Growers with small, steep or wet fields need to spray crops where a tractor would sink or crush them, and where a knapsack sprayer is slow and exposes the worker. They need a battery-powered six-rotor spraying drone with a 10 L tank. One person drives it to the field in a van or pickup, fills it, flies it, and changes batteries between flights.

It works outdoors in sun, dust and drifting crop chemicals, and it lands on rough ground, sometimes hard and with liquid still aboard. It is a middle-priced working tool: cost matters, but a failure in the air costs more.

The maker is a small builder of farm equipment that works in metal and plastics. It has no composite laminating, and assembly is by hand. Expensive moulds are acceptable only for small pieces that are used many times over.

| Need | Target or limit |
|---|---|
| Yearly volume | 200 |
| Liquid carried | 10 L, 10 kg |
| Take-off mass, tank full | at most 28 kg |
| Hover with full tank | at least 9 min |
| Greatest lift | at least 1.5 times the loaded weight |
| Width in flight, over the propellers | at most 2.3 m |
| Height, in flight or packed | at most 0.7 m |
| Floor space when packed | at most 1.1 m by 1.1 m |
| Spray rate, all outlets together | at least 1.6 L/min |
| Sprayed width, outlets 1 m above the crop | at least 3.5 m |
| Hard landing, tank full | 3 g |
| Packing and battery change | by hand, no tools |

**Design reasoning**

**What a full tank costs in power**

I start from 25 kg at take-off: 10 kg of liquid and 15 kg of aircraft with batteries. Each of the six rotors then lifts 25 × 9.81 / 6 = 41 N in hover. For structure I use 100 N, a rotor's full thrust.

A 23 inch propeller on my hub sweeps a radius of 27 + 265 = 292 mm. Its ideal hover power is 41^1.5 / √(2 × 1.2 × 0.268) = 327 W, or 2.0 kW for six. With real blades, motors and controllers I allow 3.2 kW. Two 12-cell 8 Ah packs in parallel hold 44.4 × 16 = 710 Wh, and 80 % of that lasts 10.7 minutes. With 18 inch propellers the power rises to roughly 4.1 kW and the time drops to 8.3 minutes, so they lose.

The rotors stand 740 mm from the centre and from each other, which leaves 740 − 584 = 156 mm between discs. Each propeller sits directly on a bought 6215 outrunner. At about 3,800 rpm (398 rad/s), 533 W of input can't make more than 1.34 N m, and the motor is rated at 1.5. Torque grows with thrust, so 1.8 times the lift needs at most 2.4 N m against a peak of 2.5. The motor's 698 bearings see 100 N along the shaft, far below their static rating of about 0.9 kN.

The blades fold on pivots. At full speed I estimate a pull of 2.2 kN each. On a bare M5 screw that is 2,200 / (5 × 6) = 73 MPa on glass-filled nylon. An 11.8 mm steel sleeve brings it down to 31 MPa. Whether the eye lasts at that, wet and with its notch, has to be worked out and spin-tested.

**A hub that takes six arms**

Carbon laminate would be lighter, but we can't make it, so the frame is aluminium. A single 6 mm hub plate would weigh 1.9 kg before openings, and it would still need a second floor to carry the batteries over the electronics. Two 2 mm plates 45 mm apart weigh 1.3 kg and work as a box. Full thrust about the middle of an arm's screws is 100 × 562 = 56 N m, or 1.2 kN in each plate. Six M3 screws per plate take 200 N each.

The arm roots are slices of one extruded profile, since 1,200 a year would be slow to mill. The power board lies between the plates, under the flight controller.

The batteries could hang between hub and tank, where the gap is 96 mm and a pack is 80 mm high. There they would sit in drips and take the room of the hoses and flow meter. I put them on the upper plate under a vacuum-formed ASA canopy. They slide under the hood of a bent tray, drop behind its lip, and are held by one strap under a latched hatch.

**Arms that pack sideways**

The arms must fold to fit the van. Folded down, the outer arm is 439 mm from hinge to the motor mount's rim, but the hinge stands only 422 mm above the ground. Folded up, it reaches 861 mm against a limit of 700. So the arms swing sideways, all the same way round, by 115°.

To lock them, a pull pin through overlapping sleeves is quick, but it needs play: 0.1 mm over a 38 mm overlap is 1 mm at the motor. I choose split faces drawn together by a captive M40 × 1.5 collar. Undone, it slides back 30 mm and folds with the arm. The hinge pin has 0.2 mm of play, so the locked joint doesn't load it.

Three N m by hand presses the faces together with about 0.7 kN. That takes up the play, but it doesn't keep the lower edge of the faces pressed in flight. Hover alone makes 41 × 0.405 = 17 N m, and 0.7 kN at a 19 mm radius resists 13. Beyond that, the collar's lip and thread carry the pull. At full thrust the thinnest ring of the collar sees about 17 MPa against a yield near 275. Fatigue at the thread and lip has still to be worked out, and small movements and wear tested. They can also shake a collar loose and drop the aircraft, so each collar must get a catch, released by hand, that stops it turning back. Its form has to be worked out: the collar doesn't always stop at the same angle, and its rim over the O-ring is only 1.8 mm thick.

The tubes are 30 × 1 in 7075. At the root socket's mouth, 100 × 450 = 45 N m gives 70 MPa, and about three times that at the edge of a drilled hole, against a yield near 500. In hover that edge sees about 87 MPa; its fatigue under vibration is still to be worked out. Power and signal leads run inside the tubes, with slack coiled past the fold. Hoses run outside, so a leak doesn't fill an arm.

The motor mounts are milled 6061. Each holds its speed controller below the motor, on the cover, with cooling slots on both sides.

**Liquid, legs and landing**

The tank hangs under the centre. At 200 a year I choose rotational moulding in HDPE, because its mould is far cheaper than a blow mould. The filler sits on a spout 250 mm behind the centre, clear of the canopy, so refilling needs only the cap off. The rearward liquid in the spout is the price.

A diaphragm pump on the left legs, as seen from the front, feeds a flow meter, two tees and four nozzles on the side and rear arms. Pump and motor weigh 0.4 kg at 277 mm from the centre, which moves the loaded balance point 4 mm; the flight controller trims that.

The legs are 20 × 1.5 tube splayed 20°. A 3 g landing on one skid puts 368 N on each of two legs. At the bracket's mouth that is 368 × 127 = 47 N m, about 125 MPa in 6061, which yields near 275. With all of it on one leg, as on rough ground, it is 250, and 265 at 26.6 kg: too close, so a thicker leg must be worked out. Each bracket is screwed through both plates and a pillar between them, so the hub takes the moment as a box. The split tees that join legs to skids are moulded nylon: with eight halves per aircraft, that small tool pays.

**Building and servicing it**

The lower plate takes the board, deck and controller. Each arm is built aside, then screwed in and plugged. The upper plate comes with its tray and radios. The tank is fitted to the legs with its hanger screws slack, offered up to the hub, and tightened last. Then come the pump, skids, hoses, batteries and canopy. Propellers are balanced aside and go on whole, because the hub screws pass through the upper hub plate.

**Against the brief**

- *Volume, 200:* the processes suit it; cost has to be worked out before release.
- *10 L:* the tank body averages some 580 cm² over 208 mm, or 12 L outside. Walls and recess take about 1.5 L, and wings and spout return part. To be tested by filling.
- *Mass, 28 kg:* budget 25 kg. A tally of all the pieces comes nearer 26.6 kg. To be weighed.
- *Hover, 9 min:* 10.7 min at 25 kg and 9.7 at 26.6. To be tested.
- *Lift, 1.5 times:* the controller limits current to 190 A against 72 in hover. (190/72)^⅔ is 1.9, and I count on 1.8 with voltage sag, or 1.7 at 26.6 kg. To be tested.
- *Width, 2.3 m:* met, 2.06 m.
- *Height, 0.7 m:* met, 596 mm over the satellite receiver.
- *Packed, 1.1 m square:* met. The folded motor mounts lie inside a 0.93 m circle.
- *Spray rate, 1.6 L/min:* four 015 tips need about 1.4 bar, and the pump reaches 4.5 bar shut and 3.5 L/min open. To be tested with the hoses.
- *Sprayed width, 3.5 m:* outer nozzles 1.48 m apart with 110° fans cover 4.3 m by geometry. Rotor wash will change it, so to be tested.
- *Landing, 3 g:* two legs hold by calculation, at 125 MPa against 275; one alone isn't shown to. Clamps, tees and tank are to be drop-tested.
- *No tools:* latch, strap and plugs work by hand. For the collars it isn't shown: 3 N m on a smooth 44 mm ring takes 136 N of friction, so they need a knurl and a trial with gloves.
- *Sun, dust, chemicals:* ASA stands the sun and the speed controllers are potted, but the hub is vented and its plugs are unsealed. How dust and spray are kept out has to be worked out, then tested.

Some weak spots remain. Nothing catches a folded arm, so a strap that holds them for carrying must be added, and an arm goes past 90° only once its neighbour is folded. The battery plugs are the only hard isolator. Both have to be pulled, and they lie in among the propellers. One isolating plug for both packs must be added that can be pulled from outside the discs; its place has to be worked out. Two 6-cell packs in series would lose all power with either one, so the packs are 12-cell and in parallel, each with its own fuse and diode on the board. The flight controller holds each to the 8 × 15 = 120 A that it gives at 15C. Hovering at 26.6 kg on one low pack takes about 3,500 W / 40 V = 88 A, so one should be enough to land. At 20 % charge it has 1.6 Ah left, about a minute, so the flight controller lands at once when the other drops out. That and the packs' fit in the tray are to be tested before release. The tank has no baffles, so slosh needs flight tests.

Open points, not yet in the model that follows; all five hold up its release:

- securing the collars, and a knurl to grip them by
- cutting the power from outside
- holding the folded arms
- a thicker leg
- keeping dust and spray out of the hub

design.py (build123d, millimetres) builds the pieces and their assembly, and ends with product, the parts list, where each made piece names the folder of its shop programs. Its other words: bodies: what moves as one, the first standing still; joins: how the copies of a body hold; joints: a tree, each at 0 in the pose drawn; stops: copies that meet at the end of a range; followers: pushed along until they touch; cables: drawn only; order: each copy with the way it comes from, and how far; show: about six seconds of the product at work; yearly: how many are made in a year; spec: the ratings, loads, sizes and flows of such a product; drives: what moves each axis; tools: tool points with their payload; balances: it walks, flies, swims or balances. Part 1 of 4:

FILE: design.py
"""Six-rotor 10 L crop-spraying drone. z is up from the floor, the nose points to -y."""
import functools
import math
from bisect import bisect
from itertools import accumulate

from build123d import *



# Airframe
ARM_Z = 422  # plane of the arms above the floor
ROTOR_R = 740  # centre to each rotor
ARMS = {"right": 0, "rear right": 60, "rear left": 120, "left": 180, "front left": 240, "front right": 300}
ROTOR_TURN = (85, -21, 24, 88, -33, 31)
SPRAY_ARMS = (0, 1, 2, 3)
TUBE_D, TUBE_WALL = 30, 1
BOND, SOCKET_BOND = 0.2, 0.4  # play of a bonded seat, on the diameter: turned, extruded
CLEAR = {3: 3.4, 4: 4.5, 5: 5.5}  # clearance holes
PITCH = {3: 0.5, 4: 0.7, 5: 0.8}

# Hub
PLATE_T, PLATE_FLAT, PLATE_TIP, PLATE_CORNER = 2, 186, 209, 8
SOCKET_W, SOCKET_H, SOCKET_CORNER = 40, 45, 6  # its bore is as far from the underside as from the sides
SOCKET_WALL, SOCKET_WEB, SOCKET_LAND, SOCKET_RIB = 1.4, 8, 5, 10  # round its voids; the floor and two ribs under the roof take the threads
SOCKET_IN, SOCKET_OUT = 146, 290
SOCKET_SCREWS, SOCKET_ROW = (156, 178, 200), 13.5  # from the centre, and to each side of the bore
STUB_FROM, SOCKET_PIN, SOCKET_PIN_D = 220, 270, 4  # a short pin in the floor clocks the bonded stub tube
BUSH_BORE, BUSH_L, BUSH_FLANGE = 26, 6, (34, 1.5)  # guards the leads at the socket's mouth
LOWER_Z = ARM_Z - SOCKET_W / 2 - PLATE_T  # undersides of the plates
UPPER_Z = LOWER_Z + PLATE_T + SOCKET_H
LOWER_TOP, UPPER_TOP = LOWER_Z + PLATE_T, UPPER_Z + PLATE_T
SIDE_FLATS = (30, 150, 210, 330)
SPACER_R, SPACER_SIDE = 172, 45
PILLAR_BOSS, PILLAR_WALL = 8, 1.5  # a pillar over each leg shares its moment between the plates
DRAIN_D, VENT_D = 30, 4
VENTS = ((29, 68), (41, 105), (95, 50), (107, 50))  # and their mirror images
NOSE_VENT = 130
LEAD_SLOT, LEAD_SLOT_AT = (40, 8), (38, 170)
LEAD_WAYS = ((-12.5, 3), (12.5, 3), (6, 4))  # through a slot's grommet: place, diameter
WELL, WELL_CORNER = (176, 140), 30  # opening in the upper plate
WINDOW, WINDOW_Y = (64, 36), 140  # way for the satellite receiver's lead
PLUG_WELL = (104, 54)  # finger room round the battery plugs

# Battery bay: the packs slide under the tray's hood and drop behind its lip; one strap, under the hatch, holds them down
PACK, PACK_Y = (54, 200, 80), -4
PACK_LOOP, PACK_LOOP_Z = (22, 22), 58  # reach and height of a pack's pull loop; its middle above the pack's underside
END_PLAY, SIDE_PLAY, HOOD_PLAY = 2, 1.5, 2
TRAY_T, TRAY_BEND, TRAY_LIP, TRAY_HOOD, TRAY_FENCE = 1.5, 1.5, 12, 24, (-40, 66)
TRAY_EAR, TRAY_POSTS, TRAY_WINDOW, HOOD_WINDOW, WINDOW_CORNER = 14, (64, 84), (34, 44), (84, 52), 6
PAD, PAD_T = (104, 190), 2
BUFFER = (100, 7, 1.5)  # foam on lip, fences and back keeps the packs off the metal
TRAY_FRONT, TRAY_BACK = [PACK_Y + s * (PACK[1] / 2 + END_PLAY + TRAY_T) for s in (-1, 1)]
TRAY_H = 2 * TRAY_T + PAD_T + PACK[2] + HOOD_PLAY
PACK_Z = UPPER_TOP + TRAY_T + PAD_T
STRAP_W, STRAP_T, STRAP_Y = 20, 1.2, -56

BOARD_FLAT, BOARD_T, BOARD_POST, BOARD_CORNER, BOARD_HOLE = 72, 2, 6, 6, 3.2
BOARD_TONGUE = (80, 158)  # width and reach of the battery end
BOARD_POSTS, TONGUE_POSTS, REAR_POST = (64, 23), (33, 151), 73
BOARD_Z = LOWER_TOP + BOARD_POST
BOARD_TOP = BOARD_Z + BOARD_T
ARM_SOCKET, ARM_SOCKET_R = (17, 15.6, 8.4), 57  # XT60PW: long, wide, high; its back from the centre
ARM_PLUG_L = 12
ARM_PINS_R, XT60_PITCH, XT60_PIN, PACK_PITCH, PACK_PIN = 54, 7.2, 2.7, 16, 7
PACK_SOCKET, PACK_SOCKET_AT = (33, 16, 24), (21, -136)  # QS8
PACK_PLUG_H, PLUG_IN, PLUG_GRIP = 26, 8, 0.04
SEALED_PLUG = (20, 8, 12)  # at the pump and the flow meter
DECK, DECK_T, DECK_POST = (140, 58), 1.5, 15
DECK_Z = BOARD_TOP + DECK_POST
DAMPER_T = 3
FC = (70, 46, 15)
FC_Z = DECK_Z + DECK_T + DAMPER_T
SIGNAL_PLUG, SIGNAL_PLUG_IN, SIGNAL_PITCH = (12, 8, 4), 5, 14
RADIO, RADIO_AT = (26, 48, 14), (112, 0)
AERIAL_AT, AERIAL_L, COAX = (150, 38), 50, 1.5  # whips hang under the lower plate, where the pilot's signal reaches them
GNSS_D, GNSS_H, GNSS_Y, GNSS_Z = 50, 14, 150, 582  # on a mast behind the crown, 50 above the packs
MAST_D, MAST_BORE, MAST_END, MAST_FLARE = 18, 12, 30, 8
LAMP, LAMP_Y, LAMP_LENS, LAMP_HOLE = (24, 12, 26), 178, 12, 13
HEADERS = {"pump": (-9, 60), "meter": (9, 60), "controller": (0, -46)}  # on the board

# Canopy
SHELL_T, SKIRT_DRAFT = 2, 3
SKIRT_FLAT, SKIRT_TIP, SKIRT_CORNER = 198, 214, 14
RIM_Z = LOWER_TOP
EAVE_Z, EAVE_FLAT, ROOF_Z, ROOF_SLOPE, RIDGE_R = 452, 194.5, 522, 47, 24
SPINE_Z, SPINE_R, SPINE_HALF = 336.5, 226.5, 86  # the spine is one arc about an axis along x
CHEEK = ((122, 198), (136, 160))  # half width, radius
NOTCH_W = 42
GRIP_R, GRIP_BELOW, GRIP_OUT = 150, 20, 2  # the blister at the nose's rim
MOUTH_HALF, MOUTH_Y, MOUTH_CORNER = 59, (-181, -37), 10.5  # the way out for the batteries, 5 clear on each side
FRAME_HALF, FRAME_ARC, FRAME_CORNER, FRAME_T = 83, (-3, 59), 3, 3  # angles from the crown toward the nose
HATCH_HALF, HATCH_ARC, HATCH_GAP, HATCH_CORNER, HATCH_T = 62, (8.5, 54), 1, 5, 2
HATCH_SEAL_W, HATCH_SEAL_T = 3, 1.5  # foam in the rebate; the latch squeezes it by a third, and it keeps the latch taut
HATCH_OPEN, LATCH_FREE, LATCH_OPEN = 160, 90, 130
PANEL_R = SPINE_R + FRAME_T
RIVET_D, RIVET_HOLE, LATCH_GRIP, FRAME_GRIP, HATCH_GRIP = 2.5, 2.6, 6.1, 6.4, 3.4
HINGE_L, HINGE_LEAF, HINGE_T, HINGE_KNUCKLE, HINGE_PIN = 100, 11, 1.2, 4.4, 1.8  # just ahead of the crown
HINGE_RIVET_X, HINGE_RIVET_Y, KNUCKLE_L = 7, (-42, -14, 14, 42), HINGE_L / 5
LATCH_BELOW, LATCH_RIVETS, LATCH_T = 4, (-4, -10), 0.8  # pivot under the seam; rivets from the pivot
LATCH_PIVOT, BAIL_PIVOT, BAIL_END, BAIL_WIRE, BAIL_W = 5, (-4, 3), 14, 1.8, 16  # it shuts 0.6 past centre
KEEPER_BOLTS, KEEPER_SET = (5.5, 6), 1  # slots in the hatch let the latch be set that far each way
CLIP_T, CLIP_W, CLIP_BEND, CLIP_DROP, CLIP_SCREW_Z = 3, 14, 3, 24, 433  # canopy brackets
CANOPY_HOLE, M3_WASHER = 4, (3.2, 7, 0.5)

# Fold joint; lengths from the centre of the drone
SLEEVE_D, FOLD_END = 34, 392
COLLAR_D, COLLAR_FROM, COLLAR_TO = 44, 324, 353
# The collar is a union nut. It screws on the inner half, and its lip draws the outer half's flange in: 3 N m presses the split faces together with 0.7 kN
COLLAR_THREAD, COLLAR_PITCH, THREAD_FROM, SPLIT = 40, 1.5, 327.5, 335  # M40 x 1.5, anodised and greased
LAND_D, LIP_T, COLLAR_PLAY = 38.2, 3, 0.2  # the flange passes the thread's core
MOUTH_D, UNDERCUT_W = 40.4, 2.5  # the collar's bore at each end of its thread
RING_D, RING_CORD, RING_SEAT = 37, 1.5, 37.8  # in the inner half's undercut: squeezed 13 % in the last two turns, it keeps the collar tight
STUB_TO, TUBE_FROM, CABLE_BORE = 325, 354, 18
KNUCKLE = 5
FOLD_PIN, FOLD_PIN_D, FOLD_PIN_L, FOLD_SPOT = (SPLIT + KNUCKLE, 13), 4, 20, 6
FOLD_PIN_TIGHT, FOLD_PIN_FREE = FOLD_PIN_D - 0.02, FOLD_PIN_D + 0.2  # pressed in the fork; free in the tongue, so that the locked joint doesn't load it
FOLD_ANGLE, FOLD_RELIEF, FOLD_RELIEF_R = 115, 7, 4.5
TONGUE_T, TONGUE_W, TONGUE_PLAY, SLOT_DEPTH = 8, 9, 0.1, 12
INNER_SCREW, SCREW_PILOT = 297, 3.1  # the tip of a screw under each sleeve clocks and retains its bonded tube
OUTER_SCREW = 386  # its head stops the undone collar, which needs this much room
GLUE_PORT, GLUE_PORT_D = 378, 4  # epoxy goes in at one side of the outer sleeve until it shows at the other

# Motor mount; lengths from the rotor's axis, heights from the arm's axis
MOUNT_R, MOUNT_LOW, MOUNT_TOP, MOUNT_WALL, MOUNT_DECK = 39, -15, 11, 2.5, 3
NECK_X, NECK_HALF, WAIST_R, CLAMP_END, END_WALL = -56, 17.5, 25, -93, 3
CLAMP_BOSSES, CLAMP_BOSS_Y, CLAMP_BOSS_R, CLAMP_GAP, CLAMP_FILLET = (-66, -89), 19, 4, 0.4, 4.5
HUMP_TOP, HUMP_HALF = 18, 13
TWIST_X = -77  # anti-twist screw
SLOTS, SLOT_PITCH, SLOT_W, SLOT_H, SLOT_Z = 5, 10, 3, 14, -2.5
COVER_T, COVER_HOLE, COVER_SCREWS, COVER_BOSS_R, ROOM_CORNER = 2, 4, ((34, 0), (-29, 19), (-29, -19)), 3.5, 4.5
LEAD_HOLE_Z, GROMMET_BORE, GROMMET_D = -2, 15, 19.6
DECK_HOLE, DECK_VENT, DECK_VENT_R = 16, (18, 7), 23
ESC, ESC_X = (54, 30, 13), 2
BULLET, BULLET_PIN, BULLET_PITCH, BULLET_AT = (5, 10), 3.5, 5.5, (-2, 8, 0.6)  # the motor's three plugs, on top of the speed controller
NOZZLE_SCREW_Y = 20
TUBE_TO = ROTOR_R + NECK_X

# Motor 6215
BELL_D, BELL_FROM, BELL_TOP, MOTOR_H, BASE_D, BASE_H = 68, 6, 34, 35, 64, 5
STATOR_D, STACK, STACK_FROM, TEETH, POLES = 62, 15, 11, 24, 28
MOTOR_CIRCLE, SEAT_CIRCLE, SHAFT_D = 32, 18, 8
BEARING, BEARING_AT = (8, 19, 6), (1.5, 22)  # 698

# Propeller, 23 x 8.8 inch
PIVOT_R, HUB_W, HUB_EYE, LOWER_HUB_T, UPPER_HUB_T, HEAD_HOLE = 27, 18, 30, 6, 2.5, 6
PIVOT_D, PIVOT_BORE, PIVOT_PLAY = 12, 5.3, 0.2  # a blade pulls 2.2 kN at full speed, on a sleeve that an M5 screw clamps between the plates
ROOT_W, ROOT_T, WASHER_T = 32, 6, 0.5  # the eye: 18 MPa beside the hole and 31 on the sleeve at full speed
ROOT_NECK, ROOT_BLEND = 23, 12
WASHER, WAVE_T, WAVE_FITTED, WAVE_FREE = (12.2, 18), 0.3, 1, 1.7  # the wave washer gives each blade its friction
PIVOT_L = 2 * WASHER_T + ROOT_T + WAVE_FITTED
PILOT_D, EDGE_LAND = SHAFT_D + 0.1, 1
# along the blade from its pivot: leading edge, trailing edge, thickness, pitch angle, rise
BLADE = ((17, ROOT_NECK / 2, -ROOT_NECK / 2, ROOT_T, 0, 0), (22, 11.5, -11.5, 5.8, 3, 0), (31, 13.5, -12.5, 5.2, 13, 0.2), (45, 18.5, -20, 4.6, 21, 0.6), (65, 20.5, -29, 4.2, 21, 1), (93, 20, -31, 4, 17, 1.1),
         (133, 17.5, -26, 3.6, 13, 0.9), (183, 13, -19, 2.8, 10, -0.3), (227, 9, -12.5, 2.1, 8, -1.7), (253, 5.5, -7.5, 1.7, 7.5, -2.7), (265, 2.5, -4, 1.3, 7, -3.3))
BLADE_SWING = 121  # until the root meets a hub screw

# Landing gear
LEG_D, LEG_WALL, SPLAY, LEG_Y = 20, 1.5, 20, 80
SKID_X, SKID_L, FOAM_D, FOAM_FROM, FOAM_SQUEEZE = 280, 540, 36, 104, 1.5
SKID_Z = FOAM_D / 2
SIN, COS = math.sin(math.radians(SPLAY)), math.cos(math.radians(SPLAY))
LEG_L = (LOWER_Z - SKID_Z) / COS  # from the skid's axis to the plate
BLOCK_W, SLIT = 26, 1.5
LEG_PLAY, LEG_SEAT = 0.1, 6  # a leg slides in its clamps, and ends on a shoulder in the bracket
BRACKET_TOP, BRACKET_L, BRACKET_SIDES, BRACKET_SCREWS, BRACKET_SCREW_Y, BRACKET_PINCH = (-21, 21), 36, (-13, 19), (-15, 16), 8.5, (14.5, 28)
HANGER_L, HANGER_SIDES, HANGER_FOOT, HANGER_FOOT_T, HANGER_SCREW, HANGER_PINCH = 34, (-13, 17), -44, 5, -36, (13.3, -19)
HANGER_HOLE, M5_WASHER = 7, (5.3, 10, 1)  # the tank floats 1 each way until the legs are home
TEE_WALL, TEE_HALF, TEE_H, TEE_GAP, TEE_SCREW, TEE_EAR, TEE_DRAFT = 3.5, 24, 40, 0.6, (18, 18), 4, 4

# Tank: height, half width, half length, fullness, middle along y; the spout also flares toward its root
TANK = ((96, 77, 53, 3.5, 0), (104, 94, 65, 3.5, 0), (116, 109, 77, 3.5, 0), (146, 135, 94, 3.5, 0), (187, 157, 105, 3.7, 0), (227, 170, 112, 4, 0), (262, 176, 116, 4, 0), (295, 177, 117, 4, 0))
WINGS = ((226, 176, 40, 8, 0), (234, 196, 48, 8, 0), (246, 207, 52, 8, 0), (262, 214, 54, 8, 0), (295, 220, 55, 8, 0))
SPOUT = ((226, 30, 35, 4, 65, 2.2), (240, 38, 70, 4, 100, 2.2), (254, 45, 105, 4, 135, 2.2), (268, 49, 130, 4, 160, 2.2), (295, 52, 137, 4, 167, 2.2))  # carries the filler out behind the canopy
TANK_TOP, WING_TOP, TANK_WALL, PARTING = 304, 302, 3, 295
RECESS_HALF, RECESS_BACK, RECESS_TOP, RECESS_ARCH, RECESS_CORNER = 72, -88, 284, 20, 6
NECK_D, NECK_PITCH, NECK_Y, NECK_H, NECK_BORE = 70, 3, 250, 18, 56  # M70 x 3
NECK_FLANGE, NECK_RELIEF, NECK_SPIGOT = (78, 2.5), (66, 4.5), 62
BASKET_RIM, BASKET_H, BASKET_PLAY = (60, 1.5), 44, 0.4
SUMP_D, SUMP_H, SUMP_SPIGOT, SPIGOT_PLAY = (48, 32), 11, 24, 0.2
G14, G14_PITCH, G14_L = 13.16, 1.337, 12  # G1/4
OUTLET_RING, OUTLET_GROOVE = (13.2, 1.5), (17, 1.15)  # bore and cord; diameter and depth
NUT_HOLE, NUT_HEAD = 7, 1  # M5 rivet nuts
HANGER_Z = TANK_TOP + NUT_HEAD
HANGER_X = SKID_X - (HANGER_Z - SKID_Z) * SIN / COS
METER_AT, METER_SCREWS = (80, 14), 24
ELBOW_TURN, ELBOW_DROP = 220, 21
STRAINER_D, STRAINER_H, SCREEN_T = 11, 36, 0.2
SPLITTER_AT = (100, 106)

# Pump; along the legs from the skid (u), and outward from their plane (n)
PUMP_PLATE, PUMP_PLATE_U, PUMP_PLATE_T = (104, 186), 140, 2
PUMP_CLIPS_U, PUMP_CLIP_T, PUMP_CLIP_W, PUMP_CLIP_REACH = (114, 153), 1, 12, 18
PUMP_U, PUMP_N, PUMP_FEET, PUMP_FOOT_H = 129, 44, ((-32, 32), (-8, 42)), 8
PUMP_PORTS, PUMP_PORT_N, PUMP_PORT_U = (-52, -34), 52, 87
PUMP_SEAT = LEG_D / 2 + PUMP_CLIP_T + PUMP_PLATE_T

# Nozzle; depths under the mount's cover
NOZZLE_INLET, NOZZLE_REACH, NOZZLE_STEM, NOZZLE_FLANGE = 17, 50, 63, 4

EDGE = 0.5  # lead-in chamfers

LOW = (Align.CENTER, Align.CENTER, Align.MIN)
HIGH = (Align.CENTER, Align.CENTER, Align.MAX)


def polar(r, angle, side=0):
    c, s = math.cos(math.radians(angle)), math.sin(math.radians(angle))
    return (r * c - side * s, r * s + side * c)


def four(x, y):
    return [(x, y), (-x, y), (-x, -y), (x, -y)]


def slant(n, s):
    """The place n outboard of a leg's axis and s down along it."""
    return (n * COS + s * SIN, n * SIN - s * COS)


def drilled(d, depth):
    """How deep the full diameter of the tap drill goes under a thread of that depth."""
    return depth + 3 * PITCH[d]


def tapped(d, depth):
    """Cuts a blind tapped hole down from each current location."""
    core = (d - PITCH[d]) / 2
    with BuildPart() as hole:
        with BuildSketch(Plane.XZ):
            Polygon((0, 0), (0, -drilled(d, depth) - 0.6 * core), (core, -drilled(d, depth)), (core, -depth), (d / 2, -depth), (d / 2, 0), align=None)
        revolve(axis=Axis.Z)
    add(hole.part, mode=Mode.SUBTRACT)


def turned(*outline):
    """A lathe profile of (radius, height) corners, for revolve about z."""
    with BuildSketch(Plane.XZ) as profile:
        Polygon(*outline, align=None)
    return profile.sketch


def twelve(flat, tip, corner):
    """The hub's outline: six flats between the arms, six seats across them."""
    half = 2 * flat - math.sqrt(3) * tip
    with BuildSketch() as outline:
        Polygon(*[polar(tip, a, s) for a in ARMS.values() for s in (-half, half)], align=None)
        fillet(outline.vertices(), corner)
    return outline.sketch


SOCKET_HOLES = [polar(r, a, s * SOCKET_ROW) for a in ARMS.values() for r in SOCKET_SCREWS for s in (-1, 1)]
SPACERS = [polar(SPACER_R, a, s) for a in SIDE_FLATS for s in (-SPACER_SIDE, SPACER_SIDE)]
LEG_TOP_X = SKID_X - LEG_L * SIN
BRACKET_PATTERN = [(x, s * BRACKET_SCREW_Y) for x in BRACKET_SCREWS for s in (-1, 1)]
BRACKET_HOLES = [p for x, y in BRACKET_PATTERN for p in four(LEG_TOP_X + x, LEG_Y + y)]
BOARD_HOLES = four(*BOARD_POSTS) + four(*TONGUE_POSTS)[2:] + [(0, REAR_POST)]
TANK_NUTS = four(HANGER_X + HANGER_SCREW, LEG_Y) + [(METER_AT[0], METER_AT[1] + y) for y in (-METER_SCREWS, METER_SCREWS)]


# ---------------------------------------------------------------- hub

def make_lower_plate():
    with BuildPart() as plate:
        extrude(twelve(PLATE_FLAT, PLATE_TIP, PLATE_CORNER), PLATE_T)
        Hole(DRAIN_D / 2)
        with Locations(*SPACERS, *BRACKET_HOLES):
            Hole(CLEAR[4] / 2)
        with Locations(*SOCKET_HOLES, *BOARD_HOLES, *four(*SPLITTER_AT)[:2]):
            Hole(CLEAR[3] / 2)
        with Locations(*[p for v in (*VENTS, AERIAL_AT) for p in four(*v)], (0, NOSE_VENT), (0, -NOSE_VENT), *four(*TONGUE_POSTS)[:2]):
            Hole(VENT_D / 2)
        with BuildSketch():
            with Locations(*four(*LEAD_SLOT_AT)[:2]):
                SlotOverall(*LEAD_SLOT)
        extrude(amount=PLATE_T, mode=Mode.SUBTRACT)
    return plate.part


def make_upper_plate():
    with BuildPart() as plate:
        extrude(twelve(PLATE_FLAT, PLATE_TIP, PLATE_CORNER), PLATE_T)
        with BuildSketch():
            RectangleRounded(*WELL, WELL_CORNER)
            with Locations((0, PACK_SOCKET_AT[1])):
                RectangleRounded(*PLUG_WELL, PLATE_CORNER)
            with Locations((0, WINDOW_Y)):
                SlotOverall(*WINDOW)
        extrude(amount=PLATE_T, mode=Mode.SUBTRACT)
        with Locations(*SPACERS, *BRACKET_HOLES):
            Hole(CLEAR[4] / 2)
        with Locations(*SOCKET_HOLES, *four(*TRAY_POSTS)):
            Hole(CLEAR[3] / 2)
    return plate.part


def make_deck():
    with BuildPart() as deck:
        with BuildSketch():
            RectangleRounded(*DECK, 6)
        extrude(amount=DECK_T)
        with Locations(*four(*BOARD_POSTS)):
            Hole(CLEAR[3] / 2)
    return deck.part


def pillar_section():
    """Four sleeves for the leg bracket's screws, joined into a box."""
    with BuildSketch() as void:
        with Locations((sum(BRACKET_SCREWS) / 2, 0)):
            Rectangle(BRACKET_SCREWS[1] - BRACKET_SCREWS[0] + PILLAR_BOSS - 2 * PILLAR_WALL, 2 * BRACKET_SCREW_Y + PILLAR_BOSS - 2 * PILLAR_WALL)
        with Locations(*BRACKET_PATTERN):
            Circle(PILLAR_BOSS / 2, mode=Mode.SUBTRACT)
        fillet(void.vertices(), 1)
    with BuildSketch() as section:
        with Locations((sum(BRACKET_SCREWS) / 2, 0)):
            RectangleRounded(BRACKET_SCREWS[1] - BRACKET_SCREWS[0] + PILLAR_BOSS, 2 * BRACKET_SCREW_Y + PILLAR_BOSS, PILLAR_BOSS / 2)
        with Locations(*BRACKET_PATTERN):
            Circle(CLEAR[4] / 2, mode=Mode.SUBTRACT)
        add(void.sketch, mode=Mode.SUBTRACT)
    return section.sketch


def make_leg_pillar():
    with BuildPart() as pillar:
        extrude(pillar_section(), SOCKET_H, dir=(0, 0, 1))
    return pillar.part


def folded(plane, *corners):
    """The section of the tray's sheet, through its outer corners, anticlockwise."""
    with BuildSketch(plane) as section:
        with BuildLine():
            FilletPolyline(*corners, radius=TRAY_BEND + TRAY_T)
            offset(amount=TRAY_T, side=Side.LEFT)
        make_face()
    return section.sketch


TRAY_HALF = PACK[0] + SIDE_PLAY + TRAY_T
TRAY_WINDOWS = [(s * PACK[0] / 2, PACK_Y + k * (TRAY_WINDOW[1] + 16)) for s in (-1, 1) for k in (-1, 0, 1)]


def tray_ears():
    with BuildSketch() as ears:
        with Locations((0, TRAY_POSTS[1]), (0, -TRAY_POSTS[1])):
            SlotCenterToCenter(2 * TRAY_POSTS[0], TRAY_EAR)
    return ears.sketch


def make_battery_tray():
    with BuildPart() as tray:
        extrude(folded(Plane.YZ, (TRAY_FRONT, TRAY_LIP), (TRAY_FRONT, 0), (TRAY_BACK, 0), (TRAY_BACK, TRAY_H), (TRAY_BACK - TRAY_HOOD, TRAY_H)), PACK[0], both=True)
        extrude(folded(Plane.XZ.offset(-TRAY_FENCE[0]), (-TRAY_HALF, TRAY_LIP), (-TRAY_HALF, 0), (TRAY_HALF, 0), (TRAY_HALF, TRAY_LIP)), TRAY_FENCE[1] - TRAY_FENCE[0], dir=(0, 1, 0))
        extrude(tray_ears(), TRAY_T, dir=(0, 0, 1))
        with BuildSketch():
            with Locations(*TRAY_WINDOWS):
                RectangleRounded(*TRAY_WINDOW, WINDOW_CORNER)
        extrude(amount=TRAY_T, mode=Mode.SUBTRACT)
        with BuildSketch(Plane.XZ.offset(-TRAY_BACK)):
            with Locations((0, TRAY_H / 2)):
                RectangleRounded(*HOOD_WINDOW, WINDOW_CORNER)
        extrude(amount=TRAY_T, mode=Mode.SUBTRACT)
        with Locations(*[(*p, TRAY_T) for p in four(*TRAY_POSTS)]):
            Hole(CLEAR[3] / 2)
    return tray.part


def make_battery_pad():
    with BuildPart() as pad:
        with BuildSketch():
            RectangleRounded(*PAD, 6)
        extrude(amount=PAD_T)
    return pad.part


def make_battery_buffer():
    with BuildPart() as buffer:
        Box(*BUFFER, align=LOW)
    return buffer.part


def make_distribution_board():
    with BuildPart() as board:
        with BuildSketch() as outline:
            RegularPolygon(BOARD_FLAT, 6, major_radius=False, rotation=30)
            Rectangle(*BOARD_TONGUE, align=(Align.CENTER, Align.MAX))
            fillet(outline.vertices(), BOARD_CORNER)
        extrude(amount=BOARD_T)
        with Locations(*BOARD_HOLES):
            Hole(BOARD_HOLE / 2)
        with Locations(*[polar(ARM_PINS_R, a, s * XT60_PITCH / 2) for a in ARMS.values() for s in (-1, 1)]):
            Hole(XT60_PIN / 2)
        with Locations((0, PACK_SOCKET_AT[1])), GridLocations(2 * PACK_SOCKET_AT[0], 0, 2, 1), GridLocations(PACK_PITCH, 0, 2, 1):
            Hole(PACK_PIN / 2)
    return board.part


def socket_outline():
    with BuildSketch() as outline:
        with Locations((0, (SOCKET_H - SOCKET_W) / 2)):
            RectangleRounded(SOCKET_W, SOCKET_H, SOCKET_CORNER)
    return outline.sketch


def socket_section():
    bore = (TUBE_D + SOCKET_BOND) / 2
    with BuildSketch() as void:
        add(socket_outline())
        offset(amount=-SOCKET_WALL)
        Circle(bore + SOCKET_WALL, mode=Mode.SUBTRACT)
        Rectangle(SOCKET_W, SOCKET_WEB, mode=Mode.SUBTRACT)
        with Locations((0, -SOCKET_W / 2)):
            Rectangle(SOCKET_W, 2 * SOCKET_LAND, mode=Mode.SUBTRACT)
        with Locations(*four(SOCKET_W / 2, SOCKET_H - SOCKET_W / 2)[:2]):
            RectangleRounded(2 * SOCKET_RIB, 2 * SOCKET_LAND, 1, mode=Mode.SUBTRACT)
        offset(amount=-0.8)  # rounds its corners for the die
        offset(amount=0.8)
    with BuildSketch() as section:
        add(socket_outline())
        Circle(bore, mode=Mode.SUBTRACT)
        add(void.sketch, mode=Mode.SUBTRACT)
    return section.sketch


SOCKET_THREADS = [Location((r - SOCKET_IN, s * SOCKET_ROW, z), (turn, 0, 0)) for z, turn in ((-SOCKET_W / 2, 180), (SOCKET_H - SOCKET_W / 2, 0)) for r in SOCKET_SCREWS for s in (-1, 1)]


def make_root_socket():
    """Along x from its inner end."""
    with BuildPart() as socket:
        extrude(Plane.YZ * socket_section(), SOCKET_OUT - SOCKET_IN, dir=(1, 0, 0))
        with Locations(*SOCKET_THREADS):
            Cylinder(3 / 2, SOCKET_LAND + 1, align=HIGH, mode=Mode.SUBTRACT)  # M3
        with Locations((SOCKET_PIN - SOCKET_IN, 0)):
            Cylinder(SOCKET_PIN_D / 2, SOCKET_W, align=HIGH, mode=Mode.SUBTRACT)
    return socket.part


def tube_section(d, wall, plane=Plane.YZ):
    with BuildSketch(plane) as section:
        Circle(d / 2)
        Circle(d / 2 - wall, mode=Mode.SUBTRACT)
    return section.sketch


def make_stub_tube():
    with BuildPart() as tube:
        extrude(tube_section(TUBE_D, TUBE_WALL), STUB_TO - STUB_FROM)
        for r, d in ((SOCKET_PIN, SOCKET_PIN_D), (INNER_SCREW, SCREW_PILOT)):
            with Locations((r - STUB_FROM, 0)):
                Cylinder(d / 2, TUBE_D, align=HIGH, mode=Mode.SUBTRACT)
    return tube.part


def skirt_at(z):
    """How far the canopy's inner face stands from the centre at a flat."""
    return SKIRT_FLAT - SHELL_T / math.cos(math.radians(SKIRT_DRAFT)) - (z - RIM_Z) * math.tan(math.radians(SKIRT_DRAFT))


def make_canopy_bracket():
    """Origin at its screw on the upper plate; the flange hangs down outside the plate's edge and leans as the skirt does."""
    corner, foot = (CLIP_CORNER, CLIP_T), polar(CLIP_DROP, SKIRT_DRAFT - 90)
    with BuildPart() as bracket:
        with BuildSketch(Plane.XZ):
            with BuildLine():
                FilletPolyline((-CLIP_W / 2, CLIP_T), corner, (corner[0] + foot[0], corner[1] + foot[1]), radius=CLIP_BEND + CLIP_T)
                offset(amount=CLIP_T, side=Side.RIGHT)
            make_face()
        extrude(amount=CLIP_W / 2, both=True)
        Hole(CLEAR[4] / 2, depth=CLIP_T + 1)
        with Locations(CLIP_HOLE):
            Hole(3 / 2, depth=CLIP_T + 1)  # M3
    return bracket.part


CLIP_CORNER = skirt_at(UPPER_TOP + CLIP_T) - SPACER_R
CLIP_HOLE = Pos(skirt_at(CLIP_SCREW_Z) - SPACER_R, 0, CLIP_SCREW_Z - UPPER_TOP) * Rot(0, 90 - SKIRT_DRAFT, 0)
CLIPS = [Rot(0, 0, a) * Pos(SPACER_R, s * SPACER_SIDE, UPPER_TOP) for a, s in zip(SIDE_FLATS, (1, -1, 1, -1))]


# ---------------------------------------------------------------- canopy

@functools.cache
def canopy_body(inset, below=0):
    """The canopy as a solid, inset from its outer face: a drafted skirt under a six-sided roof and an arched spine."""
    lean, run = math.tan(math.radians(SKIRT_DRAFT)), 1 / math.tan(math.radians(ROOF_SLOPE))
    floor, sky = RIM_Z - below, SPINE_Z + SPINE_R + 5
    with BuildPart() as skirt:
        for z in (floor, sky):
            less = inset * math.hypot(1, lean) + (z - RIM_Z) * lean
            with BuildSketch(Plane.XY.offset(z)):
                add(twelve(SKIRT_FLAT - less, SKIRT_TIP - less, SKIRT_CORNER - inset))
        loft(ruled=True)
    with BuildPart() as blister:
        with Locations((0, math.sqrt(GRIP_R**2 - GRIP_BELOW**2) - SKIRT_FLAT - GRIP_OUT, RIM_Z - GRIP_BELOW)):
            Sphere(GRIP_R - inset)
        with Locations((0, -SKIRT_FLAT, floor)):
            Box(2 * MOUTH_HALF, 2 * GRIP_BELOW, 2 * GRIP_BELOW, align=LOW, mode=Mode.INTERSECT)
    with BuildSketch() as arch:
        with BuildLine():
            cheek = ThreePointArc((SPINE_HALF, SPINE_R), *CHEEK)
            Polyline(CHEEK[1], (CHEEK[1][0], 20), (-CHEEK[1][0], 20), (-CHEEK[1][0], CHEEK[1][1]))
            mirror(cheek, Plane.YZ)
            Line((-SPINE_HALF, SPINE_R), (SPINE_HALF, SPINE_R))
        make_face()
        fillet(arch.vertices().group_by(Axis.Y)[-1], 8)
        if inset:
            offset(amount=-inset, kind=Kind.INTERSECTION)
    with BuildPart() as body:
        for z in (floor, ROOF_Z - inset):
            with BuildSketch(Plane.XY.offset(z)) as roof:
                RegularPolygon(EAVE_FLAT - (z - EAVE_Z) * run - inset * math.hypot(1, run), 6, major_radius=False)
                fillet(roof.vertices(), RIDGE_R - inset)
        loft(ruled=True)
        revolve(Plane.XY.offset(SPINE_Z) * arch.sketch, Axis((0, 0, SPINE_Z), (1, 0, 0)), 180)
        add(skirt.part, mode=Mode.INTERSECT)
        add(blister.part)
    return body.part


def on_spine(angle, along=0, x=0, r=PANEL_R):
    """On the spine, `angle` from the crown toward the nose and `along` mm back up: z points outward, x up the slope."""
    return Pos(x, 0, SPINE_Z) * Rot(angle - math.degrees(along / PANEL_R), 0, 0) * Pos(0, 0, r) * Rot(0, 0, 90)


GAP_ANGLE = math.degrees(HATCH_GAP / PANEL_R)
LATCH_AT = on_spine(HATCH_ARC[1], -LATCH_BELOW)
KEEPER_ON = on_spine(HATCH_ARC[1], (BAIL_END - BAIL_WIRE / 2) * PANEL_R / (PANEL_R + BAIL_PIVOT[1] + 0.4) - LATCH_BELOW + KEEPER_BOLTS[0]) * Pos(-KEEPER_BOLTS[0], 0)
HINGE_AT = on_spine(HATCH_ARC[0] - GAP_ANGLE / 2)
BASE_RIVETS = [LATCH_AT * Pos(x, 0) for x in LATCH_RIVETS]
LEAF_RIVETS, HATCH_RIVETS = [[HINGE_AT * Pos(side * HINGE_RIVET_X, y) for y in HINGE_RIVET_Y] for side in (1, -1)]
FRAME_RIVETS = BASE_RIVETS + LEAF_RIVETS
KEEPER_SCREWS = [KEEPER_ON * Pos(KEEPER_BOLTS[0], s * KEEPER_BOLTS[1]) for s in (-1, 1)]
LAMP_Z = LOWER_TOP + LAMP[2] - LAMP_LENS / 2 - 2
MAST_AT = on_spine(-math.degrees(math.asin(GNSS_Y / SPINE_R)), r=SPINE_R)


def make_canopy():
    with BuildPart() as canopy:
        add(canopy_body(0))
        add(canopy_body(SHELL_T, 1), mode=Mode.SUBTRACT)
        with Locations((0, 0, UPPER_Z)), PolarLocations(SKIRT_TIP, len(ARMS)):
            Box(NOTCH_W, NOTCH_W, 2 * SOCKET_H, align=HIGH, mode=Mode.SUBTRACT)
        with BuildSketch(Plane.XY.offset(EAVE_Z)):
            with Locations((0, sum(MOUTH_Y) / 2)):
                RectangleRounded(2 * MOUTH_HALF, MOUTH_Y[1] - MOUTH_Y[0], MOUTH_CORNER)
        extrude(amount=SPINE_R, mode=Mode.SUBTRACT)
        with Locations(*FRAME_RIVETS):
            Hole(RIVET_HOLE / 2, depth=8)
        with Locations(*[at * CLIP_HOLE for at in CLIPS]):
            Hole(CANOPY_HOLE / 2, depth=8)
        with Locations(Location((0, SKIRT_FLAT, LAMP_Z), (-90, 0, 0))):  # for the status lamp
            Hole(LAMP_HOLE / 2, depth=8)
        with Locations(MAST_AT):  # for the satellite receiver's lead
            Hole(MAST_BORE / 2, depth=8)
    return canopy.part


def make_receiver_mast():
    """Origin under the satellite receiver; the foot is cemented on the spine, and the lead runs inside."""
    bore, stalk, end, seat = MAST_BORE / 2, MAST_D / 2, MAST_END / 2, MAST_AT.position.Z - GNSS_Z
    with BuildPart() as mast:
        revolve(turned((bore, 0), (end, 0), (end, -2), (stalk, -2 - MAST_FLARE), (stalk, seat + end + MAST_FLARE), (end, seat + end), (end, seat - MAST_END), (bore, seat - MAST_END)), Axis.Z)
        with Locations(Location((0, -GNSS_Y, SPINE_Z - GNSS_Z), (0, 90, 0))):
            Cylinder(SPINE_R, 2 * MAST_END, mode=Mode.SUBTRACT)
    return mast.part


def panel(half, arc, corner, r, thickness):
    """A sheet that follows the spine between two angles, its underside at radius r."""
    with BuildPart() as sheet:
        with BuildSketch(on_spine(arc[0], r=r + thickness / 2) * Rot(0, 90, 0)):
            Rectangle(thickness, 2 * half)
        revolve(axis=Axis((0, 0, SPINE_Z), (1, 0, 0)), revolution_arc=arc[1] - arc[0])
        fillet(sheet.edges().sort_by(SortBy.LENGTH)[:4], corner)
    return sheet.part


def round_hatch(by):
    """The hatch's outline, grown by so much: half width, angles, corner."""
    angle = math.degrees(by / PANEL_R)
    return HATCH_HALF + by, (HATCH_ARC[0] - angle, HATCH_ARC[1] + angle), HATCH_CORNER + by


def make_hatch_frame():
    """A doubler round the canopy's mouth: it makes the rebate for the hatch and carries hinge and latch."""
    with BuildPart() as frame:
        add(panel(FRAME_HALF, FRAME_ARC, FRAME_CORNER, SPINE_R, FRAME_T))
        add(panel(*round_hatch(HATCH_GAP), SPINE_R - 1, FRAME_T + 2), mode=Mode.SUBTRACT)
        with Locations(*FRAME_RIVETS):
            Hole(RIVET_HOLE / 2, depth=8)
    return frame.part


def make_hatch_seal():
    """At its free thickness."""
    with BuildPart() as seal:
        add(panel(*round_hatch(0), SPINE_R, HATCH_SEAL_T))
        add(panel(*round_hatch(-HATCH_SEAL_W), SPINE_R - 1, HATCH_SEAL_T + 2), mode=Mode.SUBTRACT)
    return seal.part


def make_hatch():
    with BuildPart() as hatch:
        add(panel(*round_hatch(0), PANEL_R - HATCH_T, HATCH_T))
        with Locations(*HATCH_RIVETS):
            Hole(RIVET_HOLE / 2, depth=8)
        with BuildSketch(*KEEPER_SCREWS):
            SlotCenterToCenter(2 * KEEPER_SET, CLEAR[3])
        extrude(amount=2 * HATCH_T, both=True, mode=Mode.SUBTRACT)
    return hatch.part


# ---------------------------------------------------------------- arm: these pieces lie along x, measured from the split

def along_arm(*outline):
    """A lathe profile of (distance from the drone's centre, diameter) corners, for revolve about x."""
    with BuildSketch() as profile:
        Polygon(*[(r - SPLIT, d / 2) for r, d in outline], align=None)
    return profile.sketch


PIN_AT = (FOLD_PIN[0] - SPLIT, FOLD_PIN[1])


def fold_relief():
    """What is milled off the outer half for it to swing: round the pin, then the flat that stops it."""
    at = lambda r, side=0: tuple(p + q for p, q in zip(PIN_AT, polar(r, 180 - FOLD_ANGLE, -side)))
    x, y = at(KNUCKLE + FOLD_RELIEF_R, FOLD_RELIEF)
    with BuildSketch() as relief:
        with BuildLine():
            RadiusArc((0, PIN_AT[1]), at(KNUCKLE), KNUCKLE)
            Line(at(KNUCKLE), at(KNUCKLE, FOLD_RELIEF))
            RadiusArc(at(KNUCKLE, FOLD_RELIEF), (x + FOLD_RELIEF_R, y), -FOLD_RELIEF_R)
            Polyline((x + FOLD_RELIEF_R, y), (x + FOLD_RELIEF_R, COLLAR_D), (-KNUCKLE, COLLAR_D), (-KNUCKLE, PIN_AT[1]), (0, PIN_AT[1]))
        make_face()
    return relief.sketch


TUBE_SEAT, COLLAR_BORE = TUBE_D + BOND, LAND_D + COLLAR_PLAY
RING_FROM, LIP_FROM = THREAD_FROM - UNDERCUT_W, COLLAR_TO - LIP_T


def make_fold_inner():
    with BuildPart() as half:
        revolve(along_arm((SOCKET_OUT, TUBE_SEAT + 2 * EDGE), (SOCKET_OUT + EDGE, TUBE_SEAT), (STUB_TO, TUBE_SEAT), (STUB_TO, CABLE_BORE), (SPLIT, CABLE_BORE), (SPLIT, COLLAR_THREAD - 2), (SPLIT - 1, COLLAR_THREAD),
                          (THREAD_FROM, COLLAR_THREAD), (THREAD_FROM, RING_SEAT), (RING_FROM, RING_SEAT), (RING_FROM, COLLAR_THREAD), (COLLAR_FROM, COLLAR_THREAD), (COLLAR_FROM, SLEEVE_D), (SOCKET_OUT, SLEEVE_D)), Axis.X)
        with BuildSketch():
            with Locations(PIN_AT):
                Circle(TONGUE_W / 2)
                Rectangle(KNUCKLE, TONGUE_W, align=(Align.MAX, Align.CENTER))
        extrude(amount=TONGUE_T / 2, both=True)
        with Locations(Rot(0, 90, 0)):
            Hole(CABLE_BORE / 2)
        with Locations(PIN_AT):
            Hole(FOLD_PIN_FREE / 2)
        with Locations((INNER_SCREW - SPLIT, 0)):
            Cylinder(3 / 2, SLEEVE_D, align=HIGH, mode=Mode.SUBTRACT)  # M3
    return half.part


def make_fold_outer():
    with BuildPart() as half:
        revolve(along_arm((SPLIT, CABLE_BORE), (TUBE_FROM, CABLE_BORE), (TUBE_FROM, TUBE_SEAT), (FOLD_END - EDGE, TUBE_SEAT), (FOLD_END, TUBE_SEAT + 2 * EDGE), (FOLD_END, SLEEVE_D - 2 * EDGE), (FOLD_END - EDGE, SLEEVE_D),
                          (LIP_FROM, SLEEVE_D), (LIP_FROM, LAND_D), (SPLIT, LAND_D)), Axis.X)
        extrude(fold_relief(), COLLAR_D, both=True, mode=Mode.SUBTRACT)
        Box(SLOT_DEPTH, COLLAR_D, TONGUE_T + TONGUE_PLAY, align=(Align.MIN, Align.MIN, Align.CENTER), mode=Mode.SUBTRACT)
        with Locations((*PIN_AT, FOLD_PIN_L / 2)):
            Cylinder(FOLD_SPOT / 2, COLLAR_D, align=LOW, mode=Mode.SUBTRACT)
            Hole(FOLD_PIN_TIGHT / 2)
        with Locations(Location((GLUE_PORT - SPLIT, 0, 0), (90, 0, 0))):
            Hole(GLUE_PORT_D / 2)
        with Locations((OUTER_SCREW - SPLIT, 0)):
            Cylinder(3 / 2, SLEEVE_D, align=HIGH, mode=Mode.SUBTRACT)  # M3
    return half.part


def make_lock_collar():
    with BuildPart() as collar:
        revolve(along_arm((COLLAR_FROM, MOUTH_D + 2 * EDGE), (COLLAR_FROM + EDGE, MOUTH_D), (THREAD_FROM, MOUTH_D), (THREAD_FROM, COLLAR_THREAD), (SPLIT, COLLAR_THREAD), (SPLIT, MOUTH_D), (SPLIT + UNDERCUT_W, MOUTH_D),
                          (SPLIT + UNDERCUT_W, COLLAR_BORE), (LIP_FROM, COLLAR_BORE), (LIP_FROM, SLEEVE_D + COLLAR_PLAY), (COLLAR_TO, SLEEVE_D + COLLAR_PLAY),
                          (COLLAR_TO, COLLAR_D - 2 * EDGE), (COLLAR_TO - EDGE, COLLAR_D), (COLLAR_FROM + EDGE, COLLAR_D), (COLLAR_FROM, COLLAR_D - 2 * EDGE)), Axis.X)
    return collar.part


def make_arm_tube():
    """Along x from its inner end."""
    with BuildPart() as tube:
        extrude(tube_section(TUBE_D, TUBE_WALL), TUBE_TO - TUBE_FROM)
        for r in (OUTER_SCREW, ROTOR_R + TWIST_X):
            with Locations((r - TUBE_FROM, 0)):
                Cylinder(SCREW_PILOT / 2, TUBE_D, align=HIGH, mode=Mode.SUBTRACT)
    return tube.part


# ---------------------------------------------------------------- motor mount: origin where the arm's axis meets the rotor's

CLAMP_SCREWS = [(x, s * CLAMP_BOSS_Y) for x in CLAMP_BOSSES for s in (-1, 1)]
MOTOR_SCREWS = [polar(MOTOR_CIRCLE / 2, a) for a in range(45, 360, 90)]
SEAT_SCREWS = [polar(SEAT_CIRCLE / 2, a) for a in range(45, 360, 90)]
COVER_THREAD = 7


def mount_outline():
    with BuildSketch() as outline:
        Circle(MOUNT_R)
        Rectangle(-NECK_X, 2 * NECK_HALF, align=(Align.MAX, Align.CENTER))
        fillet([v for v in outline.vertices() if NECK_X + 1 < v.X < 0], WAIST_R)
    return outline.sketch


def clamp_plan(to):
    with BuildSketch() as plan:
        with Locations(((CLAMP_END + to) / 2, 0)):
            Rectangle(to - CLAMP_END, 2 * NECK_HALF)
        with Locations(*CLAMP_SCREWS):
            Circle(CLAMP_BOSS_R)
        with Locations((CLAMP_END, 0)):
            Rectangle(CLAMP_BOSS_R, 2 * CLAMP_BOSS_Y, align=(Align.MIN, Align.CENTER))
        fillet([v for v in plan.vertices() if abs(abs(v.Y) - NECK_HALF) < 0.01 and CLAMP_END < v.X < to], CLAMP_FILLET)
    return plan.sketch


def cap_plan():
    with BuildSketch() as plan:
        add(clamp_plan(NECK_X))
        split(bisect_by=Plane.YZ.offset(NECK_X - CLAMP_GAP), keep=Keep.BOTTOM)
    return plan.sketch


def mount_plan():
    with BuildSketch() as plan:
        add(mount_outline())
        add(clamp_plan(NECK_X))
    return plan.sketch


def mount_room():
    with BuildSketch() as room:
        add(mount_outline())
        offset(amount=-MOUNT_WALL, kind=Kind.INTERSECTION)
        with Locations((NECK_X + END_WALL, 0)):
            Rectangle(END_WALL, 2 * MOUNT_R, align=(Align.MAX, Align.CENTER), mode=Mode.SUBTRACT)
        with Locations(*COVER_SCREWS):
            Circle(COVER_BOSS_R, mode=Mode.SUBTRACT)
        offset(amount=-ROOM_CORNER)  # rounds its corners for the cutter
        offset(amount=ROOM_CORNER)
    return room.sketch


def deck_openings():
    with BuildSketch() as openings:
        Circle(DECK_HOLE / 2)
        with PolarLocations(DECK_VENT_R, 4):
            SlotOverall(*DECK_VENT, rotation=90)
    return openings.sketch


def hump(side):
    """The ridge over the tube (side 1) or under it (-1), at the clamp's end."""
    flat = HUMP_HALF - (HUMP_TOP - MOUNT_TOP)
    with BuildSketch(Plane.YZ.offset(CLAMP_END)) as section:
        Polygon(*[(side * y, side * z) for y, z in ((HUMP_HALF, MOUNT_TOP), (flat, HUMP_TOP), (-flat, HUMP_TOP), (-HUMP_HALF, MOUNT_TOP))], align=None)
    return section.sketch


def make_motor_mount():
    with BuildPart() as mount:
        extrude(Pos(0, 0, MOUNT_LOW) * mount_plan(), MOUNT_TOP - MOUNT_LOW, dir=(0, 0, 1))
        with Locations((NECK_X, 0, 0)):  # the clamp cap's room
            Box(2 * MOUNT_R, 2 * MOUNT_R, 2 * MOUNT_R, align=(Align.MAX, Align.CENTER, Align.MAX), mode=Mode.SUBTRACT)
        extrude(hump(1), NECK_X + END_WALL - CLAMP_END)
        extrude(Pos(0, 0, MOUNT_LOW) * mount_room(), MOUNT_TOP - MOUNT_DECK - MOUNT_LOW, dir=(0, 0, 1), mode=Mode.SUBTRACT)
        extrude(deck_openings(), MOUNT_TOP, dir=(0, 0, 1), mode=Mode.SUBTRACT)
        with BuildSketch(Plane.YZ.offset(CLAMP_END)):
            Circle(TUBE_D / 2)
        extrude(amount=NECK_X - CLAMP_END, mode=Mode.SUBTRACT)
        with Locations(Location((NECK_X, 0, LEAD_HOLE_Z), (0, 90, 0))):
            Hole(CABLE_BORE / 2, depth=2 * END_WALL)
        with BuildSketch(Plane.XZ):
            with Locations((0, SLOT_Z)), GridLocations(SLOT_PITCH, 0, SLOTS, 1):
                SlotOverall(SLOT_H, SLOT_W, rotation=90)
        extrude(amount=MOUNT_R + 1, both=True, mode=Mode.SUBTRACT)
        with Locations(*MOTOR_SCREWS):
            Hole(CLEAR[4] / 2)
        with Locations(*CLAMP_SCREWS):
            Hole(3 / 2)  # M3
        with Locations(*[Location((*p, MOUNT_LOW), (180, 0, 0)) for p in COVER_SCREWS]):
            tapped(3, COVER_THREAD)
    return mount.part


def make_clamp_cap():
    with BuildPart() as cap:
        extrude(Pos(0, 0, -MOUNT_TOP) * cap_plan(), MOUNT_TOP - CLAMP_GAP, dir=(0, 0, 1))
        extrude(hump(-1), NECK_X - CLAMP_GAP - CLAMP_END)
        with Locations(Location((TWIST_X, 0, 0), (0, 90, 0))):
            Hole(TUBE_D / 2)
        with Locations(*CLAMP_SCREWS):
            Hole(CLEAR[3] / 2)
        with Locations((TWIST_X, 0)):
            Hole(3 / 2)  # M3
    return cap.part


def make_mount_cover():
    with BuildPart() as cover:
        extrude(mount_outline(), COVER_T, dir=(0, 0, 1))
        Hole(COVER_HOLE / 2)
        with Locations(*COVER_SCREWS, (0, NOZZLE_SCREW_Y), (0, -NOZZLE_SCREW_Y)):
            Hole(CLEAR[3] / 2)
    return cover.part


# ---------------------------------------------------------------- propeller

def hub_outline():
    with BuildSketch() as outline:
        SlotCenterToCenter(2 * PIVOT_R, HUB_W)
        Circle(HUB_EYE / 2)
        fillet([v for v in outline.vertices() if abs(v.X) < HUB_EYE / 2 and abs(v.Y) > 1], 6)
    return outline.sketch


def make_lower_hub_plate():
    with BuildPart() as plate:
        extrude(hub_outline(), LOWER_HUB_T, dir=(0, 0, 1))
        Hole(PILOT_D / 2)
        with Locations(*SEAT_SCREWS):
            Hole(CLEAR[3] / 2)
        with GridLocations(2 * PIVOT_R, 0, 2, 1):
            Hole(5 / 2)  # M5
    return plate.part


def make_upper_hub_plate():
    """The hub screws pass through it, so that a propeller goes on and comes off whole."""
    with BuildPart() as plate:
        extrude(hub_outline(), UPPER_HUB_T, dir=(0, 0, 1))
        with Locations(*SEAT_SCREWS):
            Hole(HEAD_HOLE / 2)
        with GridLocations(2 * PIVOT_R, 0, 2, 1):
            Hole(PIVOT_BORE / 2)
    return plate.part


def make_pivot_sleeve():
    with BuildPart() as sleeve:
        Cylinder((PIVOT_D - PIVOT_PLAY) / 2, PIVOT_L, align=LOW)
        Hole(PIVOT_BORE / 2)
    return sleeve.part


def chord(row, hand):
    """The trailing and the leading edge of a blade's section."""
    x, lead, trail, _, angle, rise = row
    return [Vector(x, hand * y, rise + y * math.tan(math.radians(angle))) for y in (trail, lead)]

def aerofoil(row, hand):
    """The section: a flat plate at the root that turns into a cambered aerofoil with a land at each edge."""
    (tail, nose), thick = chord(row, hand), row[3]
    foil = min(1, (row[0] - BLADE[0][0]) / (BLADE[3][0] - BLADE[0][0]))
    land = thick + (EDGE_LAND - thick) * foil
    sides = []
    for share in (0.5 + 0.3 * foil, 0.3 * foil - 0.5):
        points = []
        for k in range(9):
            u = (1 - math.cos(math.pi * k / 8)) / 2
            swell = 3.06 * u**0.6 * (1 - u) ** 1.1
            points.append(nose + (tail - nose) * u + Vector(0, 0, math.copysign(land / 2, share) + share * (thick - land) * swell))
        sides.append(Edge.make_spline(points, parameters=list(range(9))))
    return Wire([sides[0], Edge.make_line(sides[0] @ 1, sides[1] @ 1), sides[1], Edge.make_line(sides[1] @ 0, sides[0] @ 0)])


def blade(hand):
    """Origin at the pivot, the span along x; hand 1 turns anticlockwise seen from above."""
    with BuildPart() as part:
        with BuildSketch() as root:
            Circle(ROOT_W / 2)
            Rectangle(BLADE[0][0], ROOT_NECK, align=(Align.MIN, Align.CENTER))
            fillet([v for v in root.vertices() if 0 < v.X < ROOT_W / 2], ROOT_BLEND)
        extrude(amount=ROOT_T / 2, both=True)
        add(Solid.make_loft([aerofoil(row, hand) for row in BLADE]))
        Hole(PIVOT_D / 2)
    return part.part


def make_blade_ccw():
    return blade(1)


def make_blade_cw():
    with BuildPart() as part:
        add(blade(1))
        mirror(about=Plane.XZ, mode=Mode.REPLACE)
    return part.part


# ---------------------------------------------------------------- landing gear

BRACKET_THREAD = 8
HANGER_HEEL = HANGER_SIDES[0] * SIN / COS


def leg_clamp(outline, pinch, screw, mouth, end):
    """A block of that side view, bored along the leg from mouth to end, slit on its outboard side and pinched by one screw."""
    r = (LEG_D + LEG_PLAY) / 2
    with BuildPart() as bore:
        revolve(turned((0, -mouth), (r + EDGE, -mouth), (r, EDGE - mouth), (r, -end), (0, -end)), Axis.Z)
    with BuildPart() as block:
        extrude(Plane.XZ * outline, BLOCK_W / 2, both=True)
        with Locations(Rot(0, -SPLAY, 0)):
            Hole(LEG_D / 2 - LEG_WALL)
            add(bore.part, mode=Mode.SUBTRACT)
            Box(2 * LEG_D, SLIT, 6 * LEG_D, align=(Align.MIN, Align.CENTER, Align.CENTER), mode=Mode.SUBTRACT)
        with Locations(Location((slant(*pinch)[0], 0, slant(*pinch)[1]), (-90, 0, 0))):
            Hole(screw / 2)
            Cylinder(CLEAR[screw] / 2, BLOCK_W, align=LOW, mode=Mode.SUBTRACT)
    return block.part


def bracket_side():
    with BuildSketch() as side:
        Polygon((BRACKET_TOP[1], 0), (BRACKET_TOP[0], 0), (BRACKET_TOP[0], -drilled(4, BRACKET_THREAD) - 3), *[slant(n, BRACKET_L) for n in BRACKET_SIDES], align=None)
        fillet(side.vertices(), 2)
    return side.sketch


def make_leg_bracket():
    """Origin where the leg's axis meets the lower plate; x is outboard."""
    with BuildPart() as bracket:
        add(leg_clamp(bracket_side(), BRACKET_PINCH, 4, BRACKET_L, LEG_SEAT))
        with Locations(*BRACKET_PATTERN):
            tapped(4, BRACKET_THREAD)
    return bracket.part


def hanger_side():
    crown = slant(HANGER_SIDES[0], -HANGER_L)
    with BuildSketch() as side:
        Polygon((HANGER_FOOT, 0), slant(HANGER_SIDES[0], HANGER_HEEL), slant(HANGER_SIDES[1], HANGER_HEEL), slant(HANGER_SIDES[1], -HANGER_L), crown, (crown[0], HANGER_FOOT_T), (HANGER_FOOT, HANGER_FOOT_T), align=None)
        fillet(side.vertices().sort_by_distance((crown[0], HANGER_FOOT_T, 0))[0], 6.5)
        fillet([v for v in side.vertices() if v.X > 0 or v.Y > HANGER_L / 2], 2)
    return side.sketch


def make_tank_hanger():
    """Origin on the leg's axis, level with the underside of its foot."""
    with BuildPart() as hanger:
        add(leg_clamp(hanger_side(), HANGER_PINCH, 3, HANGER_HEEL, -HANGER_L - 1))
        with Locations((HANGER_SCREW, 0)):
            Hole(HANGER_HOLE / 2)
    return hanger.part


def make_leg():
    """Along z from the skid's axis."""
    with BuildPart() as leg:
        extrude(tube_section(LEG_D, LEG_WALL, Plane.XY.offset(LEG_D / 2)), LEG_L - LEG_SEAT - LEG_D / 2)
    return leg.part


def make_skid():
    with BuildPart() as skid:
        extrude(tube_section(LEG_D, LEG_WALL), SKID_L / 2, both=True)
    return skid.part


def make_skid_sleeve():
    with BuildPart() as sleeve:
        extrude(tube_section(FOAM_D, (FOAM_D - LEG_D + FOAM_SQUEEZE) / 2), SKID_L / 2 - FOAM_FROM)
    return sleeve.part


def tee_outside():
    """Half a tee before its seats are cut: skid along x, leg along y, drawn from the mould along z."""
    r = LEG_D / 2 + TEE_WALL
    with BuildPart() as bounds:
        with BuildSketch(Plane.XY.offset(TEE_GAP / 2)):
            with Locations((0, TEE_H)):
                Rectangle(2 * TEE_HALF, TEE_H + LEG_D, align=(Align.CENTER, Align.MAX))
        extrude(amount=LEG_D, taper=TEE_DRAFT)
    with BuildPart() as tee:
        Cylinder(r, 2 * TEE_HALF + 2, rotation=(0, 90, 0))
        with Locations(Rot(-90, 0, 0)):
            Cylinder(r - 0.2, TEE_H + 1, align=LOW)
        with BuildSketch(Plane.XY.offset(TEE_GAP / 2)) as web:
            with Locations((0, LEG_D / 4)):
                Rectangle(2 * TEE_HALF - 1, TEE_SCREW[1] + 5.5 - LEG_D / 4, align=(Align.CENTER, Align.MIN))
            fillet(web.vertices().group_by(Axis.Y)[-1], 5)
        extrude(amount=TEE_EAR, taper=TEE_DRAFT)
        add(bounds.part, mode=Mode.INTERSECT)
    return tee.part


def make_skid_tee_half():
    with BuildPart() as tee:
        add(tee_outside())
        Cylinder(LEG_D / 2, 4 * TEE_HALF, rotation=(0, 90, 0), mode=Mode.SUBTRACT)
        with Locations(Rot(-90, 0, 0)):
            Cylinder(LEG_D / 2, 2 * TEE_H, align=LOW, mode=Mode.SUBTRACT)
        with Locations(*four(*TEE_SCREW)[:2]):
            Hole(CLEAR[3] / 2)
    return tee.part


PUMP_CLIPS = [(u, s) for u in PUMP_CLIPS_U for s in (-1, 1)]
PUMP_BOLTS = [(PUMP_U + u, y) for u in PUMP_FEET[0] for y in PUMP_FEET[1]]


def make_pump_plate():
    """x runs up the legs from the skid, y along the skid."""
    with BuildPart() as plate:
        with BuildSketch():
            with Locations((PUMP_PLATE_U, 0)):
                RectangleRounded(*PUMP_PLATE, 10)
            with Locations((PUMP_U, 0)):
                RectangleRounded(44, 96, 10, mode=Mode.SUBTRACT)
        extrude(amount=PUMP_PLATE_T)
        with Locations(*PUMP_BOLTS, *[(u, s * (LEG_Y - PUMP_CLIP_REACH)) for u, s in PUMP_CLIPS]):
            Hole(CLEAR[4] / 2)
    return plate.part


# ---------------------------------------------------------------- tank

def level(z, x, y, n, middle, flare=0):
    """Points round the tank at one height, anticlockwise: n = 2 is an ellipse, 8 nearly square."""
    fine = [Vector(x * abs(math.cos(t)) ** (2 / n), y * abs(math.sin(t)) ** (2 / n), z) for t in (k * math.pi / 800 for k in range(401))]
    fine[-1] = Vector(0, y, z)
    run = [0, *accumulate((b - a).length for a, b in zip(fine, fine[1:]))]
    spots = [(bisect(run, s := run[-1] * k / 10) - 1, s) for k in range(1, 10)]
    quarter = [fine[0], *(fine[i] + (fine[i + 1] - fine[i]) * ((s - run[i]) / (run[i + 1] - run[i])) for i, s in spots), fine[-1]]
    half = quarter + [Vector(-p.X, p.Y, z) for p in quarter[-2::-1]]
    return [p + (p.X * flare * ((y - p.Y) / (2 * y)) ** 4, middle, 0) for p in half[10:-1] + [Vector(-p.X, -p.Y, z) for p in half[:-1]] + half[:10]]


def between(rows, z):
    """The row at height z, on a smooth curve through the given ones."""
    k = min(bisect([r[0] for r in rows], z), len(rows) - 1) - 1
    rate = lambda i, j: (rows[min(i + 1, len(rows) - 1)][j] - rows[max(i - 1, 0)][j]) / (rows[min(i + 1, len(rows) - 1)][0] - rows[max(i - 1, 0)][0])
    h = rows[k + 1][0] - rows[k][0]
    t = (z - rows[k][0]) / h
    return [(1 + 2 * t) * (1 - t) ** 2 * rows[k][j] + t * (1 - t) ** 2 * h * rate(k, j) + t * t * (3 - 2 * t) * rows[k + 1][j] + t * t * (t - 1) * h * rate(k + 1, j) for j in range(len(rows[k]))]
